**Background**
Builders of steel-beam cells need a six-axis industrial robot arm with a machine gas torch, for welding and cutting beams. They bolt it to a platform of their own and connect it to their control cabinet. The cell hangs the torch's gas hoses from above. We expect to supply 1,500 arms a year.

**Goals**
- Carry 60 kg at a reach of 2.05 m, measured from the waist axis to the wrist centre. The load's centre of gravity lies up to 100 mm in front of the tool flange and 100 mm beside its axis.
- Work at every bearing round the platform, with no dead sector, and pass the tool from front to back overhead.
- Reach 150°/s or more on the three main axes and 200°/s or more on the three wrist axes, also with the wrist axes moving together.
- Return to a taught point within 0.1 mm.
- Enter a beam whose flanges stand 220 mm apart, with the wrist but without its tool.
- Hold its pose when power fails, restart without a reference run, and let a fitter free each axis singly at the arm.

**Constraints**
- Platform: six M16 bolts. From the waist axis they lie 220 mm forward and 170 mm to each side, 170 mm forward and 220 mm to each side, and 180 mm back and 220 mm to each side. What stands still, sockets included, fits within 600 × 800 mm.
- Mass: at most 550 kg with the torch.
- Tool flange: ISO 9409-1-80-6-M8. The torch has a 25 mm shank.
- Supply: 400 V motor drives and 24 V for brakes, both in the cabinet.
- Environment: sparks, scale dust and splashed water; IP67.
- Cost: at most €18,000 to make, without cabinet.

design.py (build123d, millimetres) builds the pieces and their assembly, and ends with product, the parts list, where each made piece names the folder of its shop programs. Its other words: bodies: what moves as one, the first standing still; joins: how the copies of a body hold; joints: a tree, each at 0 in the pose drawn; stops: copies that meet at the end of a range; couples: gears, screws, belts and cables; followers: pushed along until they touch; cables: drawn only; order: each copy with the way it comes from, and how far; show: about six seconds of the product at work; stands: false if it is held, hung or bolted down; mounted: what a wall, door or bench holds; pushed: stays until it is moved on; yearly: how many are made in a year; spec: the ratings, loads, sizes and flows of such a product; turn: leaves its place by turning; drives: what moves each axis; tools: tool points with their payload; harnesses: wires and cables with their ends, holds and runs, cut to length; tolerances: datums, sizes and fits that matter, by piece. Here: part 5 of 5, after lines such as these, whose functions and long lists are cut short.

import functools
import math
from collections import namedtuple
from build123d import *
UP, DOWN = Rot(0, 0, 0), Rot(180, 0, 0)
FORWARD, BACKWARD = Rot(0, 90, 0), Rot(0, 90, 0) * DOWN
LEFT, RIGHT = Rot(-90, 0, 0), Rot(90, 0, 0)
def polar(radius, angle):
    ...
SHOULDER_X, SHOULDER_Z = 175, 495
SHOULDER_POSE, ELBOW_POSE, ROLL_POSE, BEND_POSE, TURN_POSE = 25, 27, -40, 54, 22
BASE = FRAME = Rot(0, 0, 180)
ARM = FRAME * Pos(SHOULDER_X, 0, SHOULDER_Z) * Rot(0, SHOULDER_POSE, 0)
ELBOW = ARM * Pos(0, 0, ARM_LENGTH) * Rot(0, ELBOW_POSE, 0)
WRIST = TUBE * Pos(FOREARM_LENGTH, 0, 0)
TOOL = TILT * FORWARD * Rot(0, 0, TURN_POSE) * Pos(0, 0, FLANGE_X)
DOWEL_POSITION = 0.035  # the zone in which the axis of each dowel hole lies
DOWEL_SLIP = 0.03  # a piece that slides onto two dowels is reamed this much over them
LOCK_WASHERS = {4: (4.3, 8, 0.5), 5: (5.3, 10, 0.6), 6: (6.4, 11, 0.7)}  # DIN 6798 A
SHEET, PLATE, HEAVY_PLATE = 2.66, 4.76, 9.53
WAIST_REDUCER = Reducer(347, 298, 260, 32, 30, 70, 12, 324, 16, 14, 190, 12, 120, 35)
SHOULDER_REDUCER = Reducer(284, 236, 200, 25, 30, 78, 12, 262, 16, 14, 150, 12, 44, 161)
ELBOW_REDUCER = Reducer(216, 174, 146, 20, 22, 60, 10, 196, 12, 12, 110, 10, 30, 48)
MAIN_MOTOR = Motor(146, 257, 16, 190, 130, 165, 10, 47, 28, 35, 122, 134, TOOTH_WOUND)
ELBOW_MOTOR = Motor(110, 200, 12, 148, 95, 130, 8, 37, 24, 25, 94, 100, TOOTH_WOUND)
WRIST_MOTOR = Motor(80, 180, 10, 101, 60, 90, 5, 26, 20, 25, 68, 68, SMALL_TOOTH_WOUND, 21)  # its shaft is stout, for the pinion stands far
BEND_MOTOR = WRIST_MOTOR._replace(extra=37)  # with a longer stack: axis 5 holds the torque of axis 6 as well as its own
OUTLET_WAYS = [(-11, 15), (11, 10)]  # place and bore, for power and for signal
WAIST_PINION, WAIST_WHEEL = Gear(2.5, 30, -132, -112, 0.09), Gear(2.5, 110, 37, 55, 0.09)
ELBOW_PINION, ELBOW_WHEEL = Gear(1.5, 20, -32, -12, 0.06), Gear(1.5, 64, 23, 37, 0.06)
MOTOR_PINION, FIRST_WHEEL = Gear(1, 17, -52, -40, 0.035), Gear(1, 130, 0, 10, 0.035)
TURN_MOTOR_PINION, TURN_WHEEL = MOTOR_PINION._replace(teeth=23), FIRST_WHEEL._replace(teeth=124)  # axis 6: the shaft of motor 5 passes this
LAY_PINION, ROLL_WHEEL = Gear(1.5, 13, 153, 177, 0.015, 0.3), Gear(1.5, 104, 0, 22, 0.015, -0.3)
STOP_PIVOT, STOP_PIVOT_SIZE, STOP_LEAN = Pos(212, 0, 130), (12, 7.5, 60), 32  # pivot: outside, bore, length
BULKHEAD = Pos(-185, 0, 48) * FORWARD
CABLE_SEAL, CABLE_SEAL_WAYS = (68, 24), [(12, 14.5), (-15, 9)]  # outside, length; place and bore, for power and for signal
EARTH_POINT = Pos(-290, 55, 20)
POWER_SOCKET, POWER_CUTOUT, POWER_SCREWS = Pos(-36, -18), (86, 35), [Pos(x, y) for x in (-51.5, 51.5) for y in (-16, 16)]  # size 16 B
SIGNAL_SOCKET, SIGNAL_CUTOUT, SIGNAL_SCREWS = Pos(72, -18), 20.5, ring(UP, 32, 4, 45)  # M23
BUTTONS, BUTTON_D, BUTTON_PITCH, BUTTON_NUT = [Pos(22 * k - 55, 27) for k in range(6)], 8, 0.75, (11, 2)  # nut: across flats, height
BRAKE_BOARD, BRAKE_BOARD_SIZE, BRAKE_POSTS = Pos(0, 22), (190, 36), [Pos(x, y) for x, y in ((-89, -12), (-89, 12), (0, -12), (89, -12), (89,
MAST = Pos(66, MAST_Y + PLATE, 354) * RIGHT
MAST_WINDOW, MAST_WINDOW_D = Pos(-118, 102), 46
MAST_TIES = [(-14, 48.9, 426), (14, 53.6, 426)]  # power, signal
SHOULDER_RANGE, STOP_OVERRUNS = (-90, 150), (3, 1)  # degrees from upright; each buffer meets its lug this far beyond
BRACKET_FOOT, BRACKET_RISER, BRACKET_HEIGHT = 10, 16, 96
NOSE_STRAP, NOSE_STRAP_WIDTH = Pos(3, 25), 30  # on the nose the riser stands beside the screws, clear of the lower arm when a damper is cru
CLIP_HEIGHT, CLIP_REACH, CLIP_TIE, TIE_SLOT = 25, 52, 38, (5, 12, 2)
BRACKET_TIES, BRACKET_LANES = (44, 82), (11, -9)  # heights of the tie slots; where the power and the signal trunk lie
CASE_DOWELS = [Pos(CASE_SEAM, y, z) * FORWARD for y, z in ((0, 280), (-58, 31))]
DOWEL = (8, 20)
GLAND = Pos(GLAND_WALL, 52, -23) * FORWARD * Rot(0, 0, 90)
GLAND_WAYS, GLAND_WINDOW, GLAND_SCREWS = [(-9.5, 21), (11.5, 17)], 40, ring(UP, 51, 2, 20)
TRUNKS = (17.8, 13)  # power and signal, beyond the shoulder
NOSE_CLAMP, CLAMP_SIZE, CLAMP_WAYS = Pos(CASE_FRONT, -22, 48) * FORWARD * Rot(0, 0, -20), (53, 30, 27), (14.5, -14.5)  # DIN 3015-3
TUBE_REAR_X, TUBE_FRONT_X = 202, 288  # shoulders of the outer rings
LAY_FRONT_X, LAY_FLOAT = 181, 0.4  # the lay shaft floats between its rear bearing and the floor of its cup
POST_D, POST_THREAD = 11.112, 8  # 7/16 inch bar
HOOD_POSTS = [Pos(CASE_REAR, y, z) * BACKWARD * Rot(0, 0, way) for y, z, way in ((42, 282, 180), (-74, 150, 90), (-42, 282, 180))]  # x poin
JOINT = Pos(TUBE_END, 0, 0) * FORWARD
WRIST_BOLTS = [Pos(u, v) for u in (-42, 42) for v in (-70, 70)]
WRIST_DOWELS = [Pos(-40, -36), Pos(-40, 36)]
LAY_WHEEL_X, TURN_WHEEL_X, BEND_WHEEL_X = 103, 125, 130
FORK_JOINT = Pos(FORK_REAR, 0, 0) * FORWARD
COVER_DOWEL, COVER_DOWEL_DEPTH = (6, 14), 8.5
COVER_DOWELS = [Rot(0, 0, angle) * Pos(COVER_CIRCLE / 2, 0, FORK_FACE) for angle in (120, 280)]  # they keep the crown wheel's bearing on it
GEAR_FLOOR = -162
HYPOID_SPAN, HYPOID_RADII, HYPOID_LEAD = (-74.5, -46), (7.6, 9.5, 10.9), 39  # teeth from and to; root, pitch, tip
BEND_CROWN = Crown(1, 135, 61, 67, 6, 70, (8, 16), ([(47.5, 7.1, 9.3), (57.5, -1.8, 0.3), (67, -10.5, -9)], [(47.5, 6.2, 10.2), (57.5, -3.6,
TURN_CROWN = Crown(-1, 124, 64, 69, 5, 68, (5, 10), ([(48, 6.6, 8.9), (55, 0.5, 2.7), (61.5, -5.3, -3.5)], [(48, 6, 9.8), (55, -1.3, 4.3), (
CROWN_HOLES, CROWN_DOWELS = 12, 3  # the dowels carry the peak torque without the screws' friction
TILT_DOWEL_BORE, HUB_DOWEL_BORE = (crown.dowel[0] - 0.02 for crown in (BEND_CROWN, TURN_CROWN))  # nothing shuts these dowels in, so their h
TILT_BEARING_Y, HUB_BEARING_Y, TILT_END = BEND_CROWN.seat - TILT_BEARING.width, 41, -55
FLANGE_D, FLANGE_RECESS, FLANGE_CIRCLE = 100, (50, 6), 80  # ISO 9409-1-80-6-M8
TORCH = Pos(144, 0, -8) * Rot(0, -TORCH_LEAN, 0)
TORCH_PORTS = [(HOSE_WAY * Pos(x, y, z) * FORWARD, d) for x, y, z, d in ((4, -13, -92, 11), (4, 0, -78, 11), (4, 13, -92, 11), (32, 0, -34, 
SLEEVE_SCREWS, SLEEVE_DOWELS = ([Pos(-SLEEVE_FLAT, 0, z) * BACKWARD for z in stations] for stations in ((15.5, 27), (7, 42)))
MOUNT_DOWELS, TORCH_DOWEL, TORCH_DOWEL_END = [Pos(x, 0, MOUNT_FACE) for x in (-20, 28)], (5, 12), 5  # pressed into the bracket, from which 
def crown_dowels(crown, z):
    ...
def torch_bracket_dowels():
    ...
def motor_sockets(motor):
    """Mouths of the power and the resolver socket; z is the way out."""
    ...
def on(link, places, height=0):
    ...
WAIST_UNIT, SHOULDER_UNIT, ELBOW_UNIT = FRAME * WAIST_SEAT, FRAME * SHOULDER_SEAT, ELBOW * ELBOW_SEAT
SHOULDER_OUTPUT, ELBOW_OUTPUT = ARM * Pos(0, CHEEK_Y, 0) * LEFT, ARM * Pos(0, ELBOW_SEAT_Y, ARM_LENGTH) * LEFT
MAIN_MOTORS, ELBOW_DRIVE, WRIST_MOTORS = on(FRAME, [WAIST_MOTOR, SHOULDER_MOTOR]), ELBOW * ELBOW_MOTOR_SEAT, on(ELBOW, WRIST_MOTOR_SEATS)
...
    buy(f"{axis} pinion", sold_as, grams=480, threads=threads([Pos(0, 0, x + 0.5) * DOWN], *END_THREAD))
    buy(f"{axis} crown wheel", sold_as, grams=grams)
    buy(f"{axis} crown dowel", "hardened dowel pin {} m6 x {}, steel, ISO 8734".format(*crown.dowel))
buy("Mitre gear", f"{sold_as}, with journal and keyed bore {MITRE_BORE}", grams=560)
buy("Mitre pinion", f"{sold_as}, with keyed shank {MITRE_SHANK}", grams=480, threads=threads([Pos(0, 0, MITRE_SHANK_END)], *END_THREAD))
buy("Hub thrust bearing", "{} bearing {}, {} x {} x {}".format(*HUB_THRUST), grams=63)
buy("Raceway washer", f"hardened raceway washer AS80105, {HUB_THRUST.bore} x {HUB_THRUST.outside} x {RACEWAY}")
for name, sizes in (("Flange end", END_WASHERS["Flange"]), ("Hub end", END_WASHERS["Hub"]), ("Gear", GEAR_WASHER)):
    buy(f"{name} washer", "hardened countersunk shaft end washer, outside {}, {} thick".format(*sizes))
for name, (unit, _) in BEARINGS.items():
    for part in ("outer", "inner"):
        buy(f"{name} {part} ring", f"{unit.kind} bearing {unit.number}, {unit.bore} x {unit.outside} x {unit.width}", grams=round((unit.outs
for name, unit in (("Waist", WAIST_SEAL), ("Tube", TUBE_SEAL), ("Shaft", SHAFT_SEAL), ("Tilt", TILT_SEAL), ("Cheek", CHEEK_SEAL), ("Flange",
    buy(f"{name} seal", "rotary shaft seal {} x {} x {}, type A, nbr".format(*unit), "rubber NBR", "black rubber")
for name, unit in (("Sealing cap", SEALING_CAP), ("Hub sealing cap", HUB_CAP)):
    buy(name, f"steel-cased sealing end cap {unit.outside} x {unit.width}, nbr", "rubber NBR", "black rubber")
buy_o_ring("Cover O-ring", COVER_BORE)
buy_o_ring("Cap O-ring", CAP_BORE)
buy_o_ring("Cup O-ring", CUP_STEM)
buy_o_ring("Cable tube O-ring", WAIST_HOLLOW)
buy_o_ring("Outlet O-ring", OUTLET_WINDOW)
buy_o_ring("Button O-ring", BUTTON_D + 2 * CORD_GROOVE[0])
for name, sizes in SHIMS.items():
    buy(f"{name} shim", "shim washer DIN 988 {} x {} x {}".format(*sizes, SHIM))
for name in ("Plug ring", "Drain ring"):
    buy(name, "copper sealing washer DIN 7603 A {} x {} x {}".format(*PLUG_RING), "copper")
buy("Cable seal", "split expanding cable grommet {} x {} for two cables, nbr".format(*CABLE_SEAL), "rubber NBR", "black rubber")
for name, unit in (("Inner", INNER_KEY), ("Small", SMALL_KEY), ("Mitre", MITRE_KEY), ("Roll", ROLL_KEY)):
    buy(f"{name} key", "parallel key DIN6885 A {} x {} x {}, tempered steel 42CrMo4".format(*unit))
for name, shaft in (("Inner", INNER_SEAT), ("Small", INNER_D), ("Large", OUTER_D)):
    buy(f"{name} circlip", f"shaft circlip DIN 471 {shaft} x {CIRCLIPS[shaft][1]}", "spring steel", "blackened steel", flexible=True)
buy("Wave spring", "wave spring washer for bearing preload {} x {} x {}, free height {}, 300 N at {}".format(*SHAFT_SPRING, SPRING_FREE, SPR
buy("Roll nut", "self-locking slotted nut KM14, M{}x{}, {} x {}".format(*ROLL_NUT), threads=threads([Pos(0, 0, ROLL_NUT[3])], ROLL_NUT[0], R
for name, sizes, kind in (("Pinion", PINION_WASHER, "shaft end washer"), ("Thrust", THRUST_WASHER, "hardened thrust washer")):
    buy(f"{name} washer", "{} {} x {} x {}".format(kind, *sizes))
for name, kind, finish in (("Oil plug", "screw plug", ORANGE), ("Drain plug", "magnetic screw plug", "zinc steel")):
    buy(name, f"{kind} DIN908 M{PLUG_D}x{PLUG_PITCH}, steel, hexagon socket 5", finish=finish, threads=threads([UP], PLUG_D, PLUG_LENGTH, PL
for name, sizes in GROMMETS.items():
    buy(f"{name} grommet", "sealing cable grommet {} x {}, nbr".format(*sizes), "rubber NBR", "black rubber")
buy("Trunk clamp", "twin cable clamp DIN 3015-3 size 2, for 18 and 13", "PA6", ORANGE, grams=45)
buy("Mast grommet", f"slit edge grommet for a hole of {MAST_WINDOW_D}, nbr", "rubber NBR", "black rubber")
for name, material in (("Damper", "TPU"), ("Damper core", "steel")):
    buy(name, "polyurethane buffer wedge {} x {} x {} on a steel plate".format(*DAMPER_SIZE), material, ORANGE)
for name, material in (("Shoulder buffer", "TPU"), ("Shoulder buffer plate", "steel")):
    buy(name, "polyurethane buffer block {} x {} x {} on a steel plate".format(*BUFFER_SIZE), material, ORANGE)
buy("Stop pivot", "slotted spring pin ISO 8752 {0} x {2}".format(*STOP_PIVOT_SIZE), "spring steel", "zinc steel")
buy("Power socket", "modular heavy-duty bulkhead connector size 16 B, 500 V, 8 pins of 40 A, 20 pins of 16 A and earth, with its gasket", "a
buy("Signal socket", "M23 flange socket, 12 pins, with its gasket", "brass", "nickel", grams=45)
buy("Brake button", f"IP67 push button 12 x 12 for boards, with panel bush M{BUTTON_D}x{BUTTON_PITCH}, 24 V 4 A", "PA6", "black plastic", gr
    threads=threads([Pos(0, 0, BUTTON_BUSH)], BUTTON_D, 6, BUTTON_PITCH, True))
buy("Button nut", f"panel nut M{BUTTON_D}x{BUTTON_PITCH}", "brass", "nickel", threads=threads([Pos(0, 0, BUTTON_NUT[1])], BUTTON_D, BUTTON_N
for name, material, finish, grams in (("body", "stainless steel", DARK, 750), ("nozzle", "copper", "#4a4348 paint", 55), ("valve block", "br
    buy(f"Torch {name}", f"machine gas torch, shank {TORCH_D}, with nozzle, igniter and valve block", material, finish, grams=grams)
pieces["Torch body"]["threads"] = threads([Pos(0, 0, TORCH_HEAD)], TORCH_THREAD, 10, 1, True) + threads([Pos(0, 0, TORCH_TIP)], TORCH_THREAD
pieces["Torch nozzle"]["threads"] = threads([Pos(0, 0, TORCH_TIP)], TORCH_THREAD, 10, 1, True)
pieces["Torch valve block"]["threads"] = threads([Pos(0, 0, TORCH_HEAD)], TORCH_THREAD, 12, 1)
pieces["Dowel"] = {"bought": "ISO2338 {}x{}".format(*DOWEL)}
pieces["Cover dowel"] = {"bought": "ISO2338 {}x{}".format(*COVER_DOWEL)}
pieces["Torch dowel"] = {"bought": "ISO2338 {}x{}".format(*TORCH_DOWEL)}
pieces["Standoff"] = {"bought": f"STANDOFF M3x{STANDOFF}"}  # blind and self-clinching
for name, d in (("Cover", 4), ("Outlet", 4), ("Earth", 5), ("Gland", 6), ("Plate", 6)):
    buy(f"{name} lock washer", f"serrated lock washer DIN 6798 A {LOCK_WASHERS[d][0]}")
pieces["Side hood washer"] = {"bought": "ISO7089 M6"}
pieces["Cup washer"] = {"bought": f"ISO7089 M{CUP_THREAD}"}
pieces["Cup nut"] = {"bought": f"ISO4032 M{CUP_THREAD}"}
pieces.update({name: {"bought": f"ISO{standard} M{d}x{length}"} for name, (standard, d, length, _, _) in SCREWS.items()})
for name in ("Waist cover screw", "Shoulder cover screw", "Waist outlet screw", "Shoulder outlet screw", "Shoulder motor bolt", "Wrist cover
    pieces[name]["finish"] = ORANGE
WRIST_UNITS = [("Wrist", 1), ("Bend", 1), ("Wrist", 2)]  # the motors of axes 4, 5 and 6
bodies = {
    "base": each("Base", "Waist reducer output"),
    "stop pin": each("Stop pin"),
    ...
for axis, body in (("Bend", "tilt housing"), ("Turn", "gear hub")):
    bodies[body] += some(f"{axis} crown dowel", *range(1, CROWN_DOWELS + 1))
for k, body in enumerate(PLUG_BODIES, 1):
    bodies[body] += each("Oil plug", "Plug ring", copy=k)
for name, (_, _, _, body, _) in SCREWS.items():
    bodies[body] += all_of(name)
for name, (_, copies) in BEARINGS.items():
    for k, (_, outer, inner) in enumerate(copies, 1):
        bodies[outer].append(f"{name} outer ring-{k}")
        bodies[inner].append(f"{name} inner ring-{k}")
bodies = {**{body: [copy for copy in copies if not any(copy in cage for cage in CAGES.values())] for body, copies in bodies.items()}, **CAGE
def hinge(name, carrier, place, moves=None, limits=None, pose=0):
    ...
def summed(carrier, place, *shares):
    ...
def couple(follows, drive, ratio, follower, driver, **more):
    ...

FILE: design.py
# The controller limits every axis, and closes the brakes there. Up to 3 degrees further the stop pin arrests the waist, and the buffers shoulder and elbow; they are renewed after a crash.
joints = [
    hinge("waist", "base", WAIST_UNIT, "frame", (-180, 180)),
    hinge("shoulder", "frame", SHOULDER_UNIT, "lower arm", SHOULDER_RANGE, SHOULDER_POSE),
    hinge("elbow", "lower arm", ELBOW_UNIT, "upper arm", (-180, 75), ELBOW_POSE),
    hinge("roll", "upper arm", along(SPINDLE, TUBE_FRONT_X), "forearm", (-400, 400), ROLL_POSE),
    hinge("bend", "forearm", DRUM, "tilt housing", (-125, 120), BEND_POSE),
    hinge("turn", "tilt housing", FLANGE, "flange", (-400, 400), TURN_POSE),
    hinge("waist gear", "frame", WAIST_UNIT),
    hinge("waist rotor", "frame", WAIST_ROTOR),
    hinge("shoulder rotor", "frame", MAIN_MOTORS[1]),
    hinge("elbow gear", "upper arm", ELBOW_UNIT),
    hinge("elbow rotor", "upper arm", ELBOW_ROTOR),
    hinge("lay shaft", "upper arm", along(LAY, LAY_FRONT_X)),
    hinge("roll rotor", "upper arm", WRIST_ROTORS[0] * DOWN),
    hinge("bend shaft", "forearm", along(SHAFTS, BEND_WHEEL_X)),
    hinge("bend pinion", "forearm", along(PINIONS[0], GEAR_FLOOR)),
    *summed("upper arm", WRIST_ROTORS[1] * DOWN, "bend rotor by roll", "bend rotor"),
    *summed("upper arm", WRIST_ROTORS[2] * DOWN, "turn rotor by roll", "turn rotor by bend", "turn rotor"),
    *summed("forearm", along(SHAFTS, BEND_WHEEL_X), "turn shaft by bend", "turn shaft"),
    *summed("forearm", along(PINIONS[1], GEAR_FLOOR), "turn pinion by bend", "turn pinion"),
    hinge("gear hub", "tilt housing", along(HUB, HUB_BEARING_Y)),
    hinge("stop pin", "base", BASE * STOP_PIVOT * FORWARD, limits=(-STOP_LEAN, STOP_LEAN), pose=STOP_LEAN),
]
FIRST_STAGE, TURN_STAGE = -FIRST_WHEEL.teeth / MOTOR_PINION.teeth, -TURN_WHEEL.teeth / TURN_MOTOR_PINION.teeth
couples = [
    couple("waist gear", "waist", -WAIST_REDUCER.ratio, "Waist reducer input-1", "Waist reducer output-1", unit=True),
    couple("waist rotor", "waist gear", -WAIST_WHEEL.teeth / WAIST_PINION.teeth, "Waist pinion-1", "Waist reducer input-1"),
    couple("shoulder rotor", "shoulder", SHOULDER_REDUCER.ratio, "Shoulder reducer input-1", "Shoulder reducer output-1", unit=True),
    couple("elbow gear", "elbow", -ELBOW_REDUCER.ratio, "Elbow reducer input-1", "Elbow reducer output-1", unit=True),
    couple("elbow rotor", "elbow gear", -ELBOW_WHEEL.teeth / ELBOW_PINION.teeth, "Elbow motor rotor-1", "Elbow reducer input-1"),
    couple("lay shaft", "roll", -ROLL_WHEEL.teeth / LAY_PINION.teeth, "Lay shaft-1", "Roll wheel-1"),
    couple("roll rotor", "lay shaft", FIRST_STAGE, "Wrist motor rotor-1", "First wheel-1"),
    couple("bend pinion", "bend", HYPOID_RATIO, "Bend pinion-1", "Bend crown wheel-1"),
    couple("bend shaft", "bend pinion", -1, "Hollow gear-1", "Wide pinion gear-1"),
    couple("bend rotor", "bend shaft", FIRST_STAGE, "Bend motor rotor-1", "Hollow wheel-1"),
    couple("bend rotor by roll", "roll", FIRST_STAGE, "Bend motor rotor-1", "Hollow wheel-1"),
    couple("gear hub", "turn", 1, "Mitre pinion-1", "Mitre gear-1"),
    couple("turn pinion", "gear hub", HYPOID_RATIO, "Turn pinion-1", "Turn crown wheel-1"),
    couple("turn pinion by bend", "bend", -HYPOID_RATIO, "Turn pinion-1", "Turn crown wheel-1"),
    couple("turn shaft by bend", "turn pinion by bend", -1, "Wrist gear-1", "Pinion gear-1"),
    couple("turn rotor by bend", "turn shaft by bend", TURN_STAGE, "Turn motor rotor-1", "Turn wheel-1"),
    couple("turn shaft", "turn pinion", -1, "Wrist gear-1", "Pinion gear-1"),
    couple("turn rotor", "turn shaft", TURN_STAGE, "Turn motor rotor-1", "Turn wheel-1"),
    couple("turn rotor by roll", "roll", TURN_STAGE, "Turn motor rotor-1", "Turn wheel-1"),
]
# Rated: the motor's torque at standstill by the ratio and 0.85, or less where gearing or foundation set the limit. Peak: at most 2.5 times the motor's torque.
# The motor of axis 5 gives 312 N m at its joint, of which axis 6 may take 105.
drives = [{"joint": joint, "by": [f"{size} motor stator-{copy}", rotor_of(size, copy)], "rated": rated, "peak": peak, "speed": speed, "brake": True, **more}
          for joint, size, copy, rated, peak, speed, more in (
              ("waist", "Main", 1, 1600, 3000, 175, {}), ("shoulder", "Main", 2, 3080, 7000, 175, {}), ("elbow", "Elbow", 1, 1225, 3000, 175, {}),
              ("roll", "Wrist", 1, 200, 500, 250, {}), ("bend", "Bend", 1, 200, 500, 250, {"with": "roll"}), ("turn", "Wrist", 2, 105, 280, 360, {"with": "bend"}))]
joins = [[a, b, "press"] for a, b in (
    ("Cable tube-1", "Base-1"), ("Waist seal-1", "Frame-1"), ("Tube seal-1", "Nose-1"), ("Flange seal-1", "Tilt housing-1"), ("Sealing cap-1", "Tilt housing-1"),
    *[pair for k in (1, 2) for pair in ((f"Shaft seal-{k}", "Forearm tube-1"), (f"Dowel-{k}", "Elbow housing-1"), (f"Dowel-{k + 2}", "Forearm tube-1"), (f"Cover dowel-{k}", "Wrist fork-1"),
                                        (f"Pinion needle bearing outer ring-{k}", "Wrist fork-1"),
                                        (f"Power grommet-{k}", f"Outlet cover-{k}"), (f"Signal grommet-{k}", f"Outlet cover-{k}"))],
    ("Power trunk grommet-1", "Gland cover-1"), ("Trunk grommet-1", "Gland cover-1"),
    *[each(f"{size} motor seal", f"{size} motor case", copy=k) for size, k in (("Main", 1), ("Main", 2), ("Elbow", 1), *WRIST_UNITS)],
    ("Tilt seal-1", "Wrist fork-1"), ("Cheek seal-1", "Wrist fork-1"), ("Hub sealing cap-1", "Wrist cap-1"), ("Dowel-5", "Flange shaft-1"), ("Cable seal-1", "Base-1"), ("Stop pivot-1", "Base-1"),
    *[pair for k in (1, 2, 3, 4) for pair in ((f"Torch dowel-{k}", "Torch bracket-1"), (f"Shaft needle bearing outer ring-{k}", "Outer shaft-1"))],
    ("First wheel-1", "Lay shaft-1"), ("Roll wheel-1", "Forearm tube-1"), ("Hollow wheel-1", "Outer shaft-1"), ("Hollow gear-1", "Outer shaft-1"), ("Turn wheel-1", "Inner shaft-1"),
    ("Wrist gear-1", "Inner shaft-1"), ("Wide pinion gear-1", "Bend pinion-1"), ("Pinion gear-1", "Turn pinion-1"), ("Mitre pinion-1", "Gear hub-1"), ("Mitre gear-1", "Flange shaft-1"),
    ("Lay front bearing outer ring-1", "Eccentric cup-1"), ("Tube front bearing outer ring-1", "Nose-1"), ("Tube rear bearing outer ring-1", "Nose-1"), ("Tilt bearing outer ring-2", "Wrist cap-1"),
    *[(f"{axis} crown dowel-{k + 1}", carrier) for axis, carrier in (("Bend", "Tilt housing-1"), ("Turn", "Gear hub-1")) for k in range(CROWN_DOWELS)],
    *[(f"{name} bearing inner ring-{k}", f"{shaft}-1") for name, k, shaft in (
        ("Tube front", 1, "Forearm tube"), ("Tube rear", 1, "Forearm tube"), ("Lay rear", 1, "Lay shaft"), ("Shaft", 1, "Outer shaft"), ("Shaft", 2, "Outer shaft"),
        ("Pinion", 1, "Bend pinion"), ("Pinion", 2, "Turn pinion"), ("Hub", 1, "Gear hub"), ("Tilt", 1, "Wrist cover"), ("Tilt", 2, "Gear hub"),
        ("Flange front", 1, "Flange shaft"), ("Flange rear", 1, "Mitre gear"))],
    *[(f"Standoff-{k + 1}", "Connector plate-1" if k < len(BRAKE_POSTS) else "Board cover-1") for k in range(len(STANDOFFS))])]
joins += [[f"Brake button-{k + 1}", "Brake board-1", "solder"] for k in range(len(BUTTONS))] + [["Mast grommet-1", "Harness mast-1", "snap"]]
joins += [[*each(*names, copy=k), "glue"] for names in (("Damper", "Damper core"), ("Shoulder buffer", "Shoulder buffer plate")) for k in (1, 2)]  # the polyurethane is cast onto a bonding coat
joins += [["Nose-1", "Elbow housing-1", "glue"], ["Wrist fork-1", "Forearm tube-1", "glue"]]  # anaerobic flange sealant keeps the oil in, and the bolts carry the load


# ---------------------------------------------------------------- order of assembly
def put(copies, place=None, travel=0, **more):
    """The copies come from the +z of that place, or with a negative travel from its -z."""
    step = {"put": [copies] if isinstance(copies, str) else copies, **more}
    return {**step, "from": way(place, z=math.copysign(1, travel)), "travel": abs(travel)} if place else step


def fasten(name, travel=None):
    _, _, length, _, places = SCREWS[name]
    return put(all_of(name), places[0], travel or length + 30)


def bearing(name, place, travel, copy=1):
    return put(each(f"{name} bearing outer ring", f"{name} bearing inner ring", copy=copy), place, travel)


def group(name, *steps):
    return {"group": name, "steps": list(steps)}


def reducer_group(axis, place):
    return group(f"{axis} reducer", put(each(*[f"{axis} reducer {part}" for part in ("case", "output", "input")])), put(f"{axis} O-ring-1", place, 70))


def motor_group(name, size, copy, place, *more):
    return group(name, put(motor_shell(size, copy) + [rotor_of(size, copy)]), put(f"{size} motor O-ring-{copy}", place, -70), *more)


def small_key(copy, *path):
    return put(f"Small key-{copy}", path=[way(SMALL_KEYS[copy - 1], z=4), *path]) if path else put(f"Small key-{copy}", SMALL_KEYS[copy - 1], 30)


def pinion_group(axis, copy):
    return group(f"{axis} pinion", put(f"{axis} pinion-1"), put(f"Pinion shim-{copy}", PINIONS[copy - 1], -90), bearing("Pinion", PINIONS[copy - 1], -70, copy))


def gear_pinion(axis, copy, gear):
    place = PINIONS[copy - 1]
    return [small_key(3 + copy, way(place, z=-60)), put(gear, place, -60), put(f"Gear washer-{copy}", place, -40), fasten(f"{axis} gear screw")]


def screw_in_pinion(axis, copy, hand):
    return put(f"@{axis} pinion", PINIONS[copy - 1], -180, lead=hand * HYPOID_LEAD, at=at(PINIONS[copy - 1]))


def oil_plugs(body):
    return [put(f"{name}-{k + 1}", place, 60) for k, place in enumerate(OIL_PLUGS) if PLUG_BODIES[k] == body for name in ("Plug ring", "Oil plug")]


order = [
    reducer_group("Waist", WAIST_UNIT),
    reducer_group("Shoulder", SHOULDER_UNIT),
    reducer_group("Elbow", ELBOW_UNIT),
    motor_group("waist motor", "Main", 1, WAIST_ROTOR, put("Waist pinion-1", WAIST_ROTOR, -70), put("Pinion washer-1", WAIST_ROTOR, -90), fasten("Waist pinion screw", 110)),
    motor_group("shoulder motor", "Main", 2, MAIN_MOTORS[1]),
    motor_group("elbow motor", "Elbow", 1, ELBOW_DRIVE),
    *[motor_group(f"wrist motor {k}", *unit, place) for k, (unit, place) in enumerate(zip(WRIST_UNITS, WRIST_MOTORS), 1)],
    group("turret", put("Frame-1"), put("Waist seal-1", FRAME, -90), put("@Waist reducer", FRAME, -80), fasten("Waist case bolt"),
          put("@Shoulder reducer", SHOULDER_UNIT, -130), fasten("Shoulder case bolt"), *oil_plugs("frame")),

    group("outer shaft", put("Outer shaft-1"), bearing("Shaft needle", SHAFTS, -70, 3), bearing("Shaft needle", SHAFTS, 70, 4), bearing("Shaft needle", SHAFTS, -30), bearing("Shaft needle", SHAFTS, 30, 2)),
    group("inner shaft", put("Inner shaft-1"), put("Thrust washer-1", SHAFTS, -40), put("Inner key-1", SHAFTS * FORWARD, 30), put("Turn wheel-1", SHAFTS, -40), put("Inner circlip-1", SHAFTS, -20)),
    group("lay shaft", put("Lay shaft-1"), small_key(1), put("First wheel-1", LAY, -50), put("Small circlip-1", LAY, -30), bearing("Lay rear", LAY, -30)),
    group("cup", put("Eccentric cup-1"), bearing("Lay front", LAY, -30), put("Cup O-ring-1", LAY, 30)),
    group("tube", put("Forearm tube-1"), put("Shaft seal-2", SHAFTS, 40), bearing("Shaft", SHAFTS, 40, 2), put("@outer shaft", SHAFTS, -650), put("Shaft seal-1", SHAFTS, -100),
          put("Wave spring-1", SHAFTS, -100), bearing("Shaft", SHAFTS, -100), small_key(3, way(SHAFTS, z=40)), put("Hollow gear-1", SHAFTS, 40), put("Large circlip-2", SHAFTS, 20), put(some("Dowel", 3, 4), SHAFTS, 30)),
    group("forearm", put("Nose-1"), put("@cup", LAY, -70), bearing("Tube rear", SPINDLE, -70), bearing("Tube front", SPINDLE, 50), put("Tube seal-1", SPINDLE, 30),
          put("@tube", SPINDLE, 220), put("Roll shim-1", SPINDLE, -70), put("Roll key-1", path=[way(SPINDLE, 12, 0, 0), way(SPINDLE, z=-70)]), put("Roll wheel-1", SPINDLE, -70), put("Roll nut-1", SPINDLE, -40),
          put("Shaft spacer-1", SHAFTS, -70), small_key(2, way(SHAFTS, z=-40)), put("Hollow wheel-1", SHAFTS, -40), put("Large circlip-1", SHAFTS, -20), put("@inner shaft", SHAFTS, -690),
          put("Thrust washer-2", SHAFTS, 40), put("Shaft shim-1", SHAFTS, 40), put("Inner key-2", SHAFTS * FORWARD, 30), put("Wrist gear-1", SHAFTS, 40), put("Inner circlip-2", SHAFTS, 20),
          put("@lay shaft", LAY, -110), *[put(copy, LAY, 60) for copy in each("Drain ring", "Drain plug")]),
    group("upper arm", put("Elbow housing-1"), *oil_plugs("upper arm"), put(some("Dowel", 1, 2), LAY, 30), put("@forearm", LAY, 80), fasten("Nose bolt"),
          put("Cup washer-1", LAY, 30), put("Cup nut-1", LAY, 30),  # the play of axis 4 is set now
          put("@Elbow reducer", ELBOW_UNIT, -60), fasten("Elbow case bolt"), *[put(f"@wrist motor {k}", place, 100) for k, place in enumerate(WRIST_MOTORS, 1)],
          fasten("Wrist motor bolt", 220), put("@elbow motor", ELBOW_DRIVE, 180), fasten("Elbow motor bolt", 220), put("Hood post-3", ELBOW_UNIT, 230),
          put(some("Hood post", 1, 2), LAY, -240), put("Long hood post-1", LAY, -260)),

    pinion_group("Bend", 1),
    pinion_group("Turn", 2),
    group("mitre pinion", put("Mitre pinion-1"), put("Mitre key-1", HUB * FORWARD, 40)),
    group("gear hub", put("Gear hub-1"), put(some("Turn crown dowel", 1, 2, 3), HUB, 40), put("Turn crown wheel-1", HUB, 40), fasten("Turn crown screw"), put("Hub shim-1", HUB, -30), bearing("Hub", HUB, -30), put("@mitre pinion", HUB, -60)),
    group("drum", put("Tilt housing-1"), put(some("Bend crown dowel", 1, 2, 3), DRUM, 30),
          put("Mitre gear-1", path=[way(FLANGE, z=33), way(HUB, z=100)]), put("Mitre shim-1", FLANGE, -40), bearing("Flange rear", FLANGE, -40),
          put("Flange shim-1", FLANGE, 40), bearing("Flange front", FLANGE, 40), put("Flange seal-1", FLANGE, 30), bearing("Tilt", DRUM, 30)),
    group("cap", put("Wrist cap-1"), put("Cap O-ring-1", CAP, -20)),
    group("cover", put("Wrist cover-1"), put("Cover O-ring-1", COVER, -40), put("Cover shim-1", COVER, -30)),
    group("flange shaft", put("Flange shaft-1"), put("Mitre key-2", FLANGE * FORWARD, 60)),
    # The flange shaft is pressed in while its keyway is in sight through the open cheek; the press bears on the mitre gear's journal.
    group("wrist", put("Wrist fork-1"), put("@cap", CAP, 30), fasten("Wrist cap screw"), bearing("Pinion needle", PINIONS[0], -150), bearing("Pinion needle", PINIONS[1], -150, 2),
          put("Crown shim-1", COVER, 180), put("Raceway washer-1", COVER, 180), put("Hub thrust bearing-1", COVER, 180), put("@gear hub", COVER, 180),
          put("Cap shim-1", CAP, 40), bearing("Tilt", CAP, 40, 2), put("Hub end washer-1", CAP, 30), fasten("Hub end screw"), put("Hub sealing cap-1", CAP, 30),
          screw_in_pinion("Turn", 2, -1), put("Tilt seal-1", path=[way(COVER, z=30), way(WRIST, 170, 0, 0)]), put("@drum", COVER, 150), put("Cheek seal-1", COVER, 60),
          put("@flange shaft", FLANGE, 160), put("Flange end washer-1", FLANGE, -60), fasten("Flange end screw"), put("Sealing cap-1", FLANGE, -60),
          screw_in_pinion("Bend", 1, 1), put("Bearing retainer-1", RETAINER_SEAT, -60), fasten("Retainer screw", 80), put("Long spacer-1", PINIONS[0], -60),
          *gear_pinion("Bend", 1, "Wide pinion gear-1"), *gear_pinion("Turn", 2, "Pinion gear-1"),
          put("Bend crown wheel-1", COVER, 40), fasten("Bend crown screw"), put(some("Cover dowel", 1, 2), COVER, 30), put("@cover", COVER, 50), fasten("Wrist cover screw"), *oil_plugs("forearm")),

    group("panel", put("Connector plate-1"), put(some("Standoff", *range(1, len(BRAKE_POSTS) + 1)), PLATE_FACE, 30), put(each("Power socket", "Signal socket"), PLATE_FACE, 30),
          fasten("Power socket screw"), fasten("Signal socket screw"),
          group("brake board", put("Brake board-1"), put(some("Brake button", *range(1, len(BUTTONS) + 1)), BRAKE_CARD, 20), put(some("Button O-ring", *range(1, len(BUTTONS) + 1)), BRAKE_CARD, 20)),
          put("@brake board", PLATE_FACE, -40), put(some("Button nut", *range(1, len(BUTTONS) + 1)), PLATE_FACE, 20), fasten("Brake board screw"),
          put("Button guard-1", PLATE_FACE, 30), fasten("Guard screw")),
    group("hatch", put("Board cover-1"), put(some("Standoff", *range(len(BRAKE_POSTS) + 1, len(STANDOFFS) + 1)), HATCH_FACE, 30), put("Measuring board-1", MEASURING_CARD, 30),
          fasten("Measuring board screw")),
    group("torch", put("Torch bracket-1"), *[put(f"Torch dowel-{k}", place, -20) for k, place in enumerate(TORCH_DOWELS, 1)], put("Torch sleeve-1", TOOL * TORCH * FORWARD, 40), fasten("Sleeve screw"),
          put(each("Torch body", "Torch nozzle", "Torch valve block"), TOOL * TORCH, -290), fasten("Torch set screw")),

    put("Base-1"), put("Stop pin-1", BASE * Rot(STOP_LEAN, 0, 0), 90), put("Stop pivot-1", BASE * FORWARD, 80),
    put("Earth lock washer-1", BASE, 170), fasten("Earth screw", 170), put("Cable tube-1", BASE, 50), put("Cable tube O-ring-1", BASE, 170), put("@turret", BASE, 170), fasten("Waist output bolt", 190),
    put("@waist motor", BASE, 390), fasten("Waist motor bolt", 280), put("@shoulder motor", MAIN_MOTORS[1], 200), fasten("Shoulder motor bolt", 280),
    put("Harness mast-1", FRAME * MAST, -60), fasten("Mast screw"),
    group("lower arm", put("Lower arm-1"), put(some("Harness clip", 1, 2), CLIPS[0], 30), fasten("Clip screw"),
          *[put(each(*names, copy=k), place, 80) for k, place in enumerate(BUFFERS, 1) for names in (("Shoulder buffer", "Shoulder buffer plate"), ("Buffer screw",))],
          *[put(each(*names, copy=k), place, 80) for k, place in enumerate(DAMPERS, 1) for names in (("Damper", "Damper core"), ("Elbow damper screw",))]),
    put("@lower arm", SHOULDER_OUTPUT, -130), fasten("Shoulder output bolt"), put("@upper arm", ELBOW_OUTPUT, 90), fasten("Elbow output bolt"),
    put("Harness bracket-1", BRACKETS[0], 130), fasten("Frame bracket screw"), put("Nose bracket-1", BRACKETS[1], 130), fasten("Nose bracket screw"),
    put("@wrist", SHAFTS, 70), *[put(f"Wrist bolt-{k}", path=[way(SPINDLE, z=-45), way(SPINDLE, *(3 * p.position))]) for k, p in enumerate(WRIST_BOLTS, 1)],
    # The harnesses come finished and tested: outlet covers, gland and their grommets are threaded on at the bench, before the plugs. They are fitted from the mast outward:
    # the plugs for the base go down the cable tube, the gland goes up through the ports of the lower arm, and the branches of motors 1 and 2 go sideways into the mast's window.
    put("Mast grommet-1", FRAME * MAST, -20),  # opened round the cables, with its slit away from the slot
    *[group(f"outlet {k}", put(f"Outlet cover-{k}"), put(f"Outlet O-ring-{k}", place, -20), put(each("Power grommet", "Signal grommet", copy=k), place, 30)) for k, place in enumerate(OUTLETS, 1)],
    *[put(copy, place, 40) for k, place in enumerate(OUTLETS, 1) for copy in (f"@outlet {k}", f"Outlet lock washer-{k}")], fasten("Waist outlet screw"), fasten("Shoulder outlet screw"),
    group("gland", put("Gland plate-1"), *[put(copy, ELBOW * GLAND, 30) for copy in (*each("Gland cover", "Power trunk grommet", "Trunk grommet"), "Outlet lock washer-3")], fasten("Gland screw")),
    put("@gland", ELBOW * GLAND, 110), put("Gland lock washer-1", ELBOW * GLAND, 40), fasten("Gland plate screw"), put("Trunk clamp-1", ELBOW * NOSE_CLAMP, 40), fasten("Clamp screw"),
    put("Cable seal-1", path=[way(BASE, -120, 0, 12), way(BASE, z=160)]), put("Bottom plate-1", BASE, -40), fasten("Bottom screw"),
    put("Panel gasket-1", PLATE_FACE, 30), put("@panel", PLATE_FACE, 45), put("Plate lock washer-1", PLATE_FACE, 40), fasten("Panel screw"),
    put("Hatch gasket-1", HATCH_FACE, 30), put("@hatch", HATCH_FACE, 45), put("Plate lock washer-2", HATCH_FACE, 30), fasten("Hatch screw"),
    *[put(f"{name}-{k}", place, 30) for k, place in enumerate(MAIN_MOTORS, 1) for name in ("Motor gasket", "Motor cover", "Cover lock washer")], fasten("Waist cover screw"), fasten("Shoulder cover screw"),
    put("Hood-1", LAY, -260), fasten("Hood screw", 80), put("Side hood-1", ELBOW_UNIT, 220), put(some("Side hood washer", 1, 2), ELBOW_UNIT, 30), fasten("Side hood screw"),
    put("Dowel-5", TOOL, 30), put("Tool mount-1", TOOL, 30), fasten("Flange bolt"), fasten("Mount earth screw"), put("@torch", TOOL, 60), fasten("Torch bracket screw"),
]

# The controller has a cabinet of its own. It holds the six drives and the two-channel stop circuit, whose contactors cut motor
# power and the brake release, so that the springs close all brakes.
# Rails: motor phases, 400 V from the drives (18 A for axes 1 and 2, 7.5 A for axis 3, 4.5 A for axis 5, 3 A for axes 4 and 6, and 2.5 times that for half a second), on the power socket;
#   RELEASE, 24 V 3.4 A from the brake contactor, and +24V for the release buttons, on the power socket;
#   24 V 0.2 A for the measuring board, on the signal socket; 5 V and 3.3 V are made behind a fuse on that board, which goes on exciting the resolvers and counting turns on its cell.
# Motors 1 to 6: drives 1 to 6, by the power harness. Brakes 1 to 6: J2 of the brake board, by the power harness.
# Resolvers and thermistors 1 to 6: J2 to J7 of the measuring board, by the signal harness; RS-485 to the controller.
# From the base up through the waist both harnesses are loose, fine-stranded cores in a braided screen, which take its twist; the resolvers' cores are twisted in pairs.
# From the mast on, each motor has a jacketed, screened servo cable with its brake pair, all cores for 600 V; the screen is crimped with the earth core at both ends.
# The resolver cables' screens go through the measuring board to its earthed cover. Where a trunk passes the cable seal or the gland it is potted to a solid round.
MOTORS = [*[("Main motor resolver", k, MAIN_MOTOR, place) for k, place in enumerate(MAIN_MOTORS, 1)], ("Elbow motor case", 1, ELBOW_MOTOR, ELBOW_DRIVE),
          *[(f"{size} motor case", k, motor, place) for (size, k), motor, place in zip(WRIST_UNITS, (WRIST_MOTOR, BEND_MOTOR, WRIST_MOTOR), WRIST_MOTORS)]]
Feed = namedtuple("Feed", "d size amps brake_amps brake_size", defaults=[0.34])  # cores in mm2
FEEDS = {MAIN_MOTOR: Feed(11.2, 4, 18, 0.8, 0.75),  # its brake pair is as thick as the contacts of its plug need
         ELBOW_MOTOR: Feed(8.2, 1, 7.5, 0.6), BEND_MOTOR: Feed(7.4, 0.75, 4.5, 0.4), WRIST_MOTOR: Feed(7, 0.5, 3, 0.4)}
JACKET_END = 36  # below the ties of the mast
INNER_PLUGS, SEALED_PLUGS = ("Powerpole 2x3", "Micro-Fit 2x5"), ("M12 power 6", "M12 12")  # the Powerpoles stand in a latching shell
PLUG_EXITS = {3: (0, -1, 0), 4: (0, -1, 0), 5: (0, -0.6, -0.8), 6: (0, -0.8, -0.6)}  # the sealed plugs are angled
LINK_NETS = ("+24V", "GND", "BUS_A", "BUS_B", "PTC0", "PTC6")
RESOLVER_CORES = ("white", "brown", "green", "yellow", "grey", "pink", "blue", "red", "black")


def resolver_nets(axis):
    return "EXC", "GND", f"SIN{axis}", "VREF", f"COS{axis}", "VREF", f"PTC{axis - 1}", f"PTC{axis}", "SCREEN"


def via(place, *points):
    return [at(place, *point) for point in points]


def trunk(k):
    """Motor plugs and holds of the power (0) or the signal harness (1), which lie side by side on each bracket and on the two faces of each clip; a hold without tie or grommet is a taped branch."""
    ends = {}
    for axis, (name, copy, motor, place) in enumerate(MOTORS, 1):
        mouth = place * motor_sockets(motor)[k]
        plug = {"by": SEALED_PLUGS[k], "exit": way(ELBOW, *PLUG_EXITS[axis])} if axis in PLUG_EXITS else {"by": INNER_PLUGS[k], "row": way(mouth, 1, 0, 0)}
        ends[f"motor {axis}"] = {"on": f"{name}-{copy}", "at": at(mouth), "out": way(mouth), "fitted_in_place": True, "keyed": "each branch is cut to its own motor and labelled", **plug}
    ends["jackets"] = {"by": "strip", "body": "frame", "at": at(FRAME, *MAST_TIES[k][:2], MAST_TIES[k][2] - JACKET_END), "along": way(FRAME)}
    r = TRUNKS[k] / 2 + 0.1
    holds = {"mast": {"tie": "Harness mast-1", "at": at(FRAME, *MAST_TIES[k]), "along": way(FRAME)},
             "bulkhead": {"by": "Cable seal-1", "at": at(BASE * BULKHEAD, CABLE_SEAL_WAYS[k][0]), "along": way(BASE * BULKHEAD)},
             "clamp": {"by": "Trunk clamp-1", "at": at(ELBOW * NOSE_CLAMP, CLAMP_WAYS[k], 0, CLAMP_SIZE[2] / 2), "along": way(ELBOW * NOSE_CLAMP, 0, 1, 0)},
             "gland": {"by": f"{('Power trunk', 'Trunk')[k]} grommet-1", "at": at(ELBOW * GLAND, GLAND_WAYS[k][0], 0, 20), "along": way(ELBOW * GLAND, z=-1)},
             "deck": {"at": at(FRAME, *MAST_TIES[k][:2], 462), "along": way(FRAME)},
             "window": {"at": at(FRAME * MAST * MAST_WINDOW, 17 * k - 5, 0, -14), "along": way(FRAME, 0, 1, 0)},
             "drum": {"at": at(ELBOW, 74, GLAND.position.Y + GLAND_WAYS[k][0], GLAND.position.Z), "along": way(ELBOW, -1, 0, 0)},
             "post": {"tie": "Hood post-2", "at": at(ELBOW * HOOD_POSTS[1], *polar(POST_D / 2 + (8.4, 6.1)[k], (180, 100)[k]), 125), "along": way(ELBOW, -1, 0, 0)},
             "hood": {"at": at(ELBOW * HOOD_POSTS[1], *polar(POST_D / 2 + (9.7, 8.2)[k], (180, 100)[k]), 162), "along": way(ELBOW, -1, 0, 0)}}
    for copy, (first, second) in enumerate((("frame", "arm foot"), ("nose", "arm head")), 1):
        bracket, place = (("Harness bracket-1", BRACKETS[0]), ("Nose bracket-1", BRACKETS[1] * NOSE_STRAP))[copy - 1]
        for name, height in zip((f"{first} riser", first), BRACKET_TIES):
            holds[name] = {"tie": bracket, "at": at(place, BRACKET_RISER + PLATE + r, BRACKET_LANES[k], height), "along": way(place)}
        holds[second] = {"tie": f"Harness clip-{copy}", "at": at(CLIPS[copy - 1], CLIP_TIE, 0, CLIP_HEIGHT + (-r, SHEET + r)[k]), "along": way(CLIPS[copy - 1], 0, 1, 0)}
        holds[f"outlet {copy}"] = {"by": f"{('Power', 'Signal')[k]} grommet-{copy}", "at": at(OUTLETS[copy - 1], OUTLET_WAYS[k][0], 0, 10), "along": way(OUTLETS[copy - 1], z=-1)}
    return ends, holds


def trunk_runs(k):
    y, hand, riser = (-226, -246)[k], (-1, 1)[k], BRACKET_TIES[1] - BRACKET_TIES[0]
    ways = [  # from, free lengths of power and signal, way, to
        ("bulkhead", (505, 505), via(BASE, (-80, 8 * hand, 42 + 22 * k), (-12, 14 * hand, 115), (0, 16 * hand, 230), (12 * hand, 16, 330)), "jackets"),  # a free bow, clear of the bottom plate
        ("jackets", (JACKET_END, JACKET_END), [], "mast"),
        ("mast", (36, 36), [], "deck"),
        ("deck", (430, 430), via(FRAME, *(((-18, 22, 500), (-32, -14, 490), (-44, -34, 430), (-34, -52, 356), (20, -64, 324), (66, -86, 321)),
                                      ((10, 20, 514), (-14, -26, 505), (-34, -58, 445), (-34, -76, 372), (10, -82, 342), (52, -94, 335)))[k]), "frame riser"),
        ("frame riser", (riser, riser), [], "frame"),
        ("frame", (410, 440), via(FRAME, (104, y, 384), (SHOULDER_X, y - 14, SHOULDER_Z)), "arm foot"),  # an arch over the axis, here and at the elbow
        ("arm foot", (695, 705), via(ARM, (12 * hand, -190, 250), (14 * hand, -150, 360), (14 * hand, -150, 580), (12 * hand, -190, 686)), "arm head"),
        ("arm head", (455, 485), via(ELBOW, (4, y - 14, -10), (60, y - 50, 70), (160, y - 20, 104)), "nose"),
        ("nose", (riser, riser), [], "nose riser"),
        ("nose riser", (145, 135), [], "clamp"),
        ("clamp", (155, 185), via(ELBOW, *(((214, 14, 8), (184, 38, -16)), ((222, 30, 30), (190, 58, -10)))[k]), "gland"),
        ("gland", (58, 58), [], "drum"),
        ("drum", (280, 325), via(ELBOW, (36 - 8 * k, 30 + 18 * k, 14), (40 - 12 * k, -4 + 16 * k, 70), (34 + 14 * k, -22 - 6 * k, 122), (6 + 6 * k, -52 - 10 * k, 146 + 10 * k)), "post"),
        ("post", (37, 37), [], "hood"),
        ("deck", (455, 335), via(FRAME, *(((-18, 48, 520), (-40, 14, 548), (-62, -18, 512), (-60, 12, 462)), ((4, 40, 520), (-30, 4, 520), (-42, 14, 466)))[k]), "window"),
        ("window", (300, 325), via(FRAME, (-82 + 8 * k, 120, 470), (-132, 146, 517 - 12 * k), (-166 - 14 * k, 152 + 8 * k, 580)), "outlet 1"),
        ("window", (260, 260), via(FRAME, (-44 + 8 * k, 116, 432), (-28, 160, 424 + 12 * k), (10, 194, 462 + 14 * k)), "outlet 2"),
        ("outlet 1", (32, 40), [], "motor 1"),
        ("outlet 2", (32, 40), [], "motor 2"),
        ("drum", (104, 115), [], "motor 3"),
        ("hood", (110, 120), [], "motor 4"),
        ("hood", (107, 125), [], "motor 5"),
        ("hood", (135, 160), [], "motor 6")]
    runs = [[start, lengths[k], *points, end] for start, lengths, points, end in ways]
    covers = {"jackets": "orange braid", "frame riser": "ties", "arm head": "ties", "post": "ties"}
    return [{"via": run, "cover": covers[run[-1]]} if run[-1] in covers else run for run in runs]


def power_harness():
    ends, holds = trunk(0)
    socket = PLATE_FACE * POWER_SOCKET
    ends |= {"socket": {"on": "Connector plate-1", "drawn": "Power socket-1", "by": "heavy-duty 32", "at": at(socket, z=-12), "out": way(socket, z=-1)},  # pins 1 to 8 are those of 40 A
             "brake supply": {"board": "Brake board-1", "ref": "J1"}, "brakes": {"board": "Brake board-1", "ref": "J2"},
             "earth": {"on": "Earth lock washer-1", "by": "ring M5", "at": at(along(BASE * EARTH_POINT, LOCK_WASHERS[5][2])), "out": way(BASE, -1, 0.3, 0.2), "row": way(BASE)}}
    holds["panel"] = {"at": at(socket, 10, -4, -90), "along": way(socket, z=-1)}
    runs = [["socket", 85, "panel"], ["brake supply", 100, *via(PLATE_FACE, (-66, 16, -60)), "panel"], ["brakes", 150, *via(PLATE_FACE, (56, 16, -62), (0, -6, -62)), "panel"],
            ["earth", 150, *via(BASE, (-340, 72, 30), (-372, 52, 42)), "panel"], {"via": ["panel", 165, "bulkhead"], "cover": "braid"}]
    wires = [["+24V", "socket.25", "brake supply.1", "0.5 mm2 red 600 V", 0.8], ["RELEASE", "socket.26", "brake supply.2", "0.5 mm2 orange 600 V", 3.4],
             ["GND", "socket.27", "brake supply.3", "0.5 mm2 blue 600 V", 1.7], ["GND", "socket.28", "brake supply.4", "0.5 mm2 blue 600 V", 1.7],
             ["PE", "socket.32", "earth.1", "4 mm2 green-yellow"]]
    cables = []
    for axis, (_, _, motor, _) in enumerate(MOTORS, 1):
        (d, size, amps, brake, pair), first = FEEDS[motor], 6 * axis - 6
        cores = [(f"U{axis}", "brown", size, amps), (f"V{axis}", "black", size, amps), (f"W{axis}", "grey", size, amps), ("PE", "green-yellow", size, 0), (f"BRAKE{axis}", "red", pair, brake), ("GND", "blue", pair, brake)]
        sources = [*[f"socket.{4 * axis - pin}" for pin in (3, 2, 1, 0)], f"brakes.{axis}", f"brakes.{axis + 6}"]
        wires += [[net, source, f"jackets.{first + pin}", f"{mm2} mm2 {colour} PTFE flex 600 V", load] for pin, (source, (net, colour, mm2, load)) in enumerate(zip(sources, cores), 1)]
        cables.append({"kind": f"6x{size} screened PTFE torsion robot cable 600 V, orange", "d": d, "from": "jackets", "to": f"motor {axis}",
                       "cores": [[net, str(first + pin), str(pin), f"{colour} {mm2} mm2", load] for pin, (net, colour, mm2, load) in enumerate(cores, 1)]})
    return {"name": "Power", "after": "Wrist bolt-4", "ends": ends, "holds": holds, "runs": runs + trunk_runs(0), "wires": wires, "cables": cables}


def signal_harness():
    ends, holds = trunk(1)
    ends |= {f"input {axis}": {"board": "Measuring board-1", "ref": f"J{axis + 1}", "keyed": "labelled with its axis"} for axis in range(1, 7)}
    holds["fan"] = {"at": at(BASE, -255, 0, 56), "along": way(BASE, 1, 0, 0)}
    runs = [*[[f"input {axis}", length, "fan"] for axis, length in enumerate((83, 70, 63, 66, 78, 95), 1)], {"via": ["fan", 71, "bulkhead"], "cover": "braid"}]
    wires, cables = [], []
    for axis in range(1, 7):
        cores, first = list(enumerate(zip(resolver_nets(axis), RESOLVER_CORES), 1)), len(RESOLVER_CORES) * (axis - 1)
        wires += [[net, f"input {axis}.{pin}", f"jackets.{first + pin}", f"0.14 mm2 {colour} flex", 0.03] for pin, (net, colour) in cores]
        cables.append({"kind": "9x0.14 screened torsion robot cable, orange", "d": 5.4, "from": "jackets", "to": f"motor {axis}",  # four twisted pairs and the screen's drain wire
                       "cores": [[net, str(first + pin), str(pin), colour, 0.03] for pin, (net, colour) in cores]})
    return {"name": "Signal", "after": "Wrist bolt-4", "ends": ends, "holds": holds, "runs": runs + trunk_runs(1), "wires": wires, "cables": cables}


def link_harness():
    socket = PLATE_FACE * SIGNAL_SOCKET
    ends = {"socket": {"on": "Connector plate-1", "drawn": "Signal socket-1", "by": "M23 12", "at": at(socket, z=-12), "out": way(socket, z=-1)}, "board": {"board": "Measuring board-1", "ref": "J1"}}
    wires = [[net, f"socket.{pin}", f"board.{pin}", f"0.25 mm2 {colour}", 0.2] for pin, (net, colour) in enumerate(zip(LINK_NETS, RESOLVER_CORES), 1)]
    return {"name": "Link", "after": "Cable seal-1", "ends": ends, "runs": [{"via": ["socket", 200, *via(BASE, (-330, -84, 40)), "board"], "cover": "twisted"}], "wires": wires}


harnesses = [power_harness(), signal_harness(), link_harness()]

# The torch's gas hoses and igniter lead belong to the cell: they hang free from its balancer, and pay out as the robot moves.
HOSE_STRAPS = [(body, BASE * Pos(point) * Rot(0, 0, -swing) * Rot(0, -lean, 0)) for body, point, swing, lean in (
    ("flange", (690, 0, 758), 8, 68), ("base", (291, 70, 953), 11, 60), ("base", (33, 125, 1125), 12, 55), ("base", (-186, 175, 1294), 13, 50))]
HOSE_STOPS, HOSE_BUNDLE, STRAP_WIDTH = [*HOSE_STRAPS, ("base", along(HOSE_STRAPS[-1][1], 120))], 8, 40
IGNITER_BOW = ["flange", at(BASE, 989, -30, 656), way(BASE, -1, 0.1, 0.4)]
cables = [{"d": d, "finish": "#e8d2b8 plastic",
           "through": [["flange", at(TOOL * TORCH * port), way(TOOL * TORCH * port)], *[[body, at(place, *polar(HOSE_BUNDLE, 90 * k)), way(place)] for body, place in HOSE_STOPS]]}
          for k, (port, d) in enumerate(TORCH_PORTS)]
cables[-1]["through"].insert(1, IGNITER_BOW)
cables += [{"d": 2 * HOSE_BUNDLE + 13, "finish": "black rubber", "through": [[body, at(place, z=z), way(place)] for z in (-STRAP_WIDTH / 2, STRAP_WIDTH / 2)]} for body, place in HOSE_STRAPS]

# ---------------------------------------------------------------- tolerances
# Where two or three dowels go in at once, the holes of both pieces are held to a close position, and measured.
DOWEL_HOLES = {  # diameter and mouths
    "Elbow housing": [(DOWEL[0], CASE_DOWELS)],
    "Nose": [(DOWEL[0] + DOWEL_SLIP, [place * DOWN for place in CASE_DOWELS])],
    "Forearm tube": [(DOWEL[0], on(JOINT, WRIST_DOWELS))],
    "Wrist fork": [(DOWEL[0] + DOWEL_SLIP, [place * DOWN for place in on(FORK_JOINT, WRIST_DOWELS)]), (COVER_DOWEL[0], on(LEFT, COVER_DOWELS))],
    "Wrist cover": [(COVER_DOWEL[0] + DOWEL_SLIP, [place * DOWN for place in COVER_DOWELS])],
    "Tilt housing": [(TILT_DOWEL_BORE, crown_dowels(BEND_CROWN, BEND_CROWN.seat))],
    "Gear hub": [(HUB_DOWEL_BORE, crown_dowels(TURN_CROWN, TURN_CROWN.seat))],
    "Tool mount": [(TORCH_DOWEL[0] + DOWEL_SLIP, MOUNT_DOWELS)],
    "Torch bracket": [(TORCH_DOWEL[0], torch_bracket_dowels())],
    "Torch sleeve": [(TORCH_DOWEL[0] + DOWEL_SLIP, SLEEVE_DOWELS)],
}
tolerances = {name: {"features": [{"at": at(mouth, z=-2), "d": d, "size": "H7", "position": DOWEL_POSITION} for d, mouths in holes for mouth in mouths]} for name, holes in DOWEL_HOLES.items()}

product = {
    "name": "Six-axis industrial robot with torch",
    "yearly": 1500,
    "pieces": pieces,
    "bodies": bodies,
    "joins": joins,
    "joints": joints,
    "couples": couples,
    "stops": [{"joint": "stop pin", "at": angle, "between": ["Stop pin-1", "Base-1"]} for angle in (-2 * STOP_LEAN, 0)],
    "followers": [{"joint": "stop pin", "between": ["Stop pin-1", "Frame-1"], "pushed": True}],
    "drives": drives,
    "tools": [{"on": "Flange shaft-1", "at": at(TOOL), "payload_kg": 60}],
    "order": order,
    "tolerances": tolerances,
    "harnesses": harnesses,
    "cables": cables,
    "show": [{"move": {"waist": 10, "shoulder": 8, "elbow": -12, "roll": 40, "bend": -9, "turn": -22}, "seconds": 1.1},
             {"move": {"waist": -35, "shoulder": 20, "elbow": -29, "roll": 40, "bend": -4, "turn": 9}, "seconds": 1.8, "steady": True},
             {"move": {"waist": -50, "shoulder": 12, "elbow": -20, "roll": 40, "bend": -109, "turn": -22}, "seconds": 1.2},
             {"move": {"waist": -50, "shoulder": 0, "elbow": -42, "roll": 40, "bend": -75, "turn": -22}, "seconds": 1.3, "steady": True},
             {"move": {"waist": -10, "shoulder": -4, "elbow": -10, "roll": 15, "bend": 15, "turn": 0}, "seconds": 1},
             {"move": {"waist": 0, "shoulder": 0, "elbow": 0, "roll": 0, "bend": 0, "turn": 0}, "seconds": 0.6}],
    "stands": False,
    "mounted": ["Base-1"],
    "spec": {"grams": 440000,
             "ip": 67, "volts": 400, "mates": [["Flange shaft-1", f"PCD {FLANGE_CIRCLE}"]],
             "loads": [{"on": "Flange shaft-1", "newtons": 590, "way": [0, 0, -1], "at": at(TOOL)}]},
}
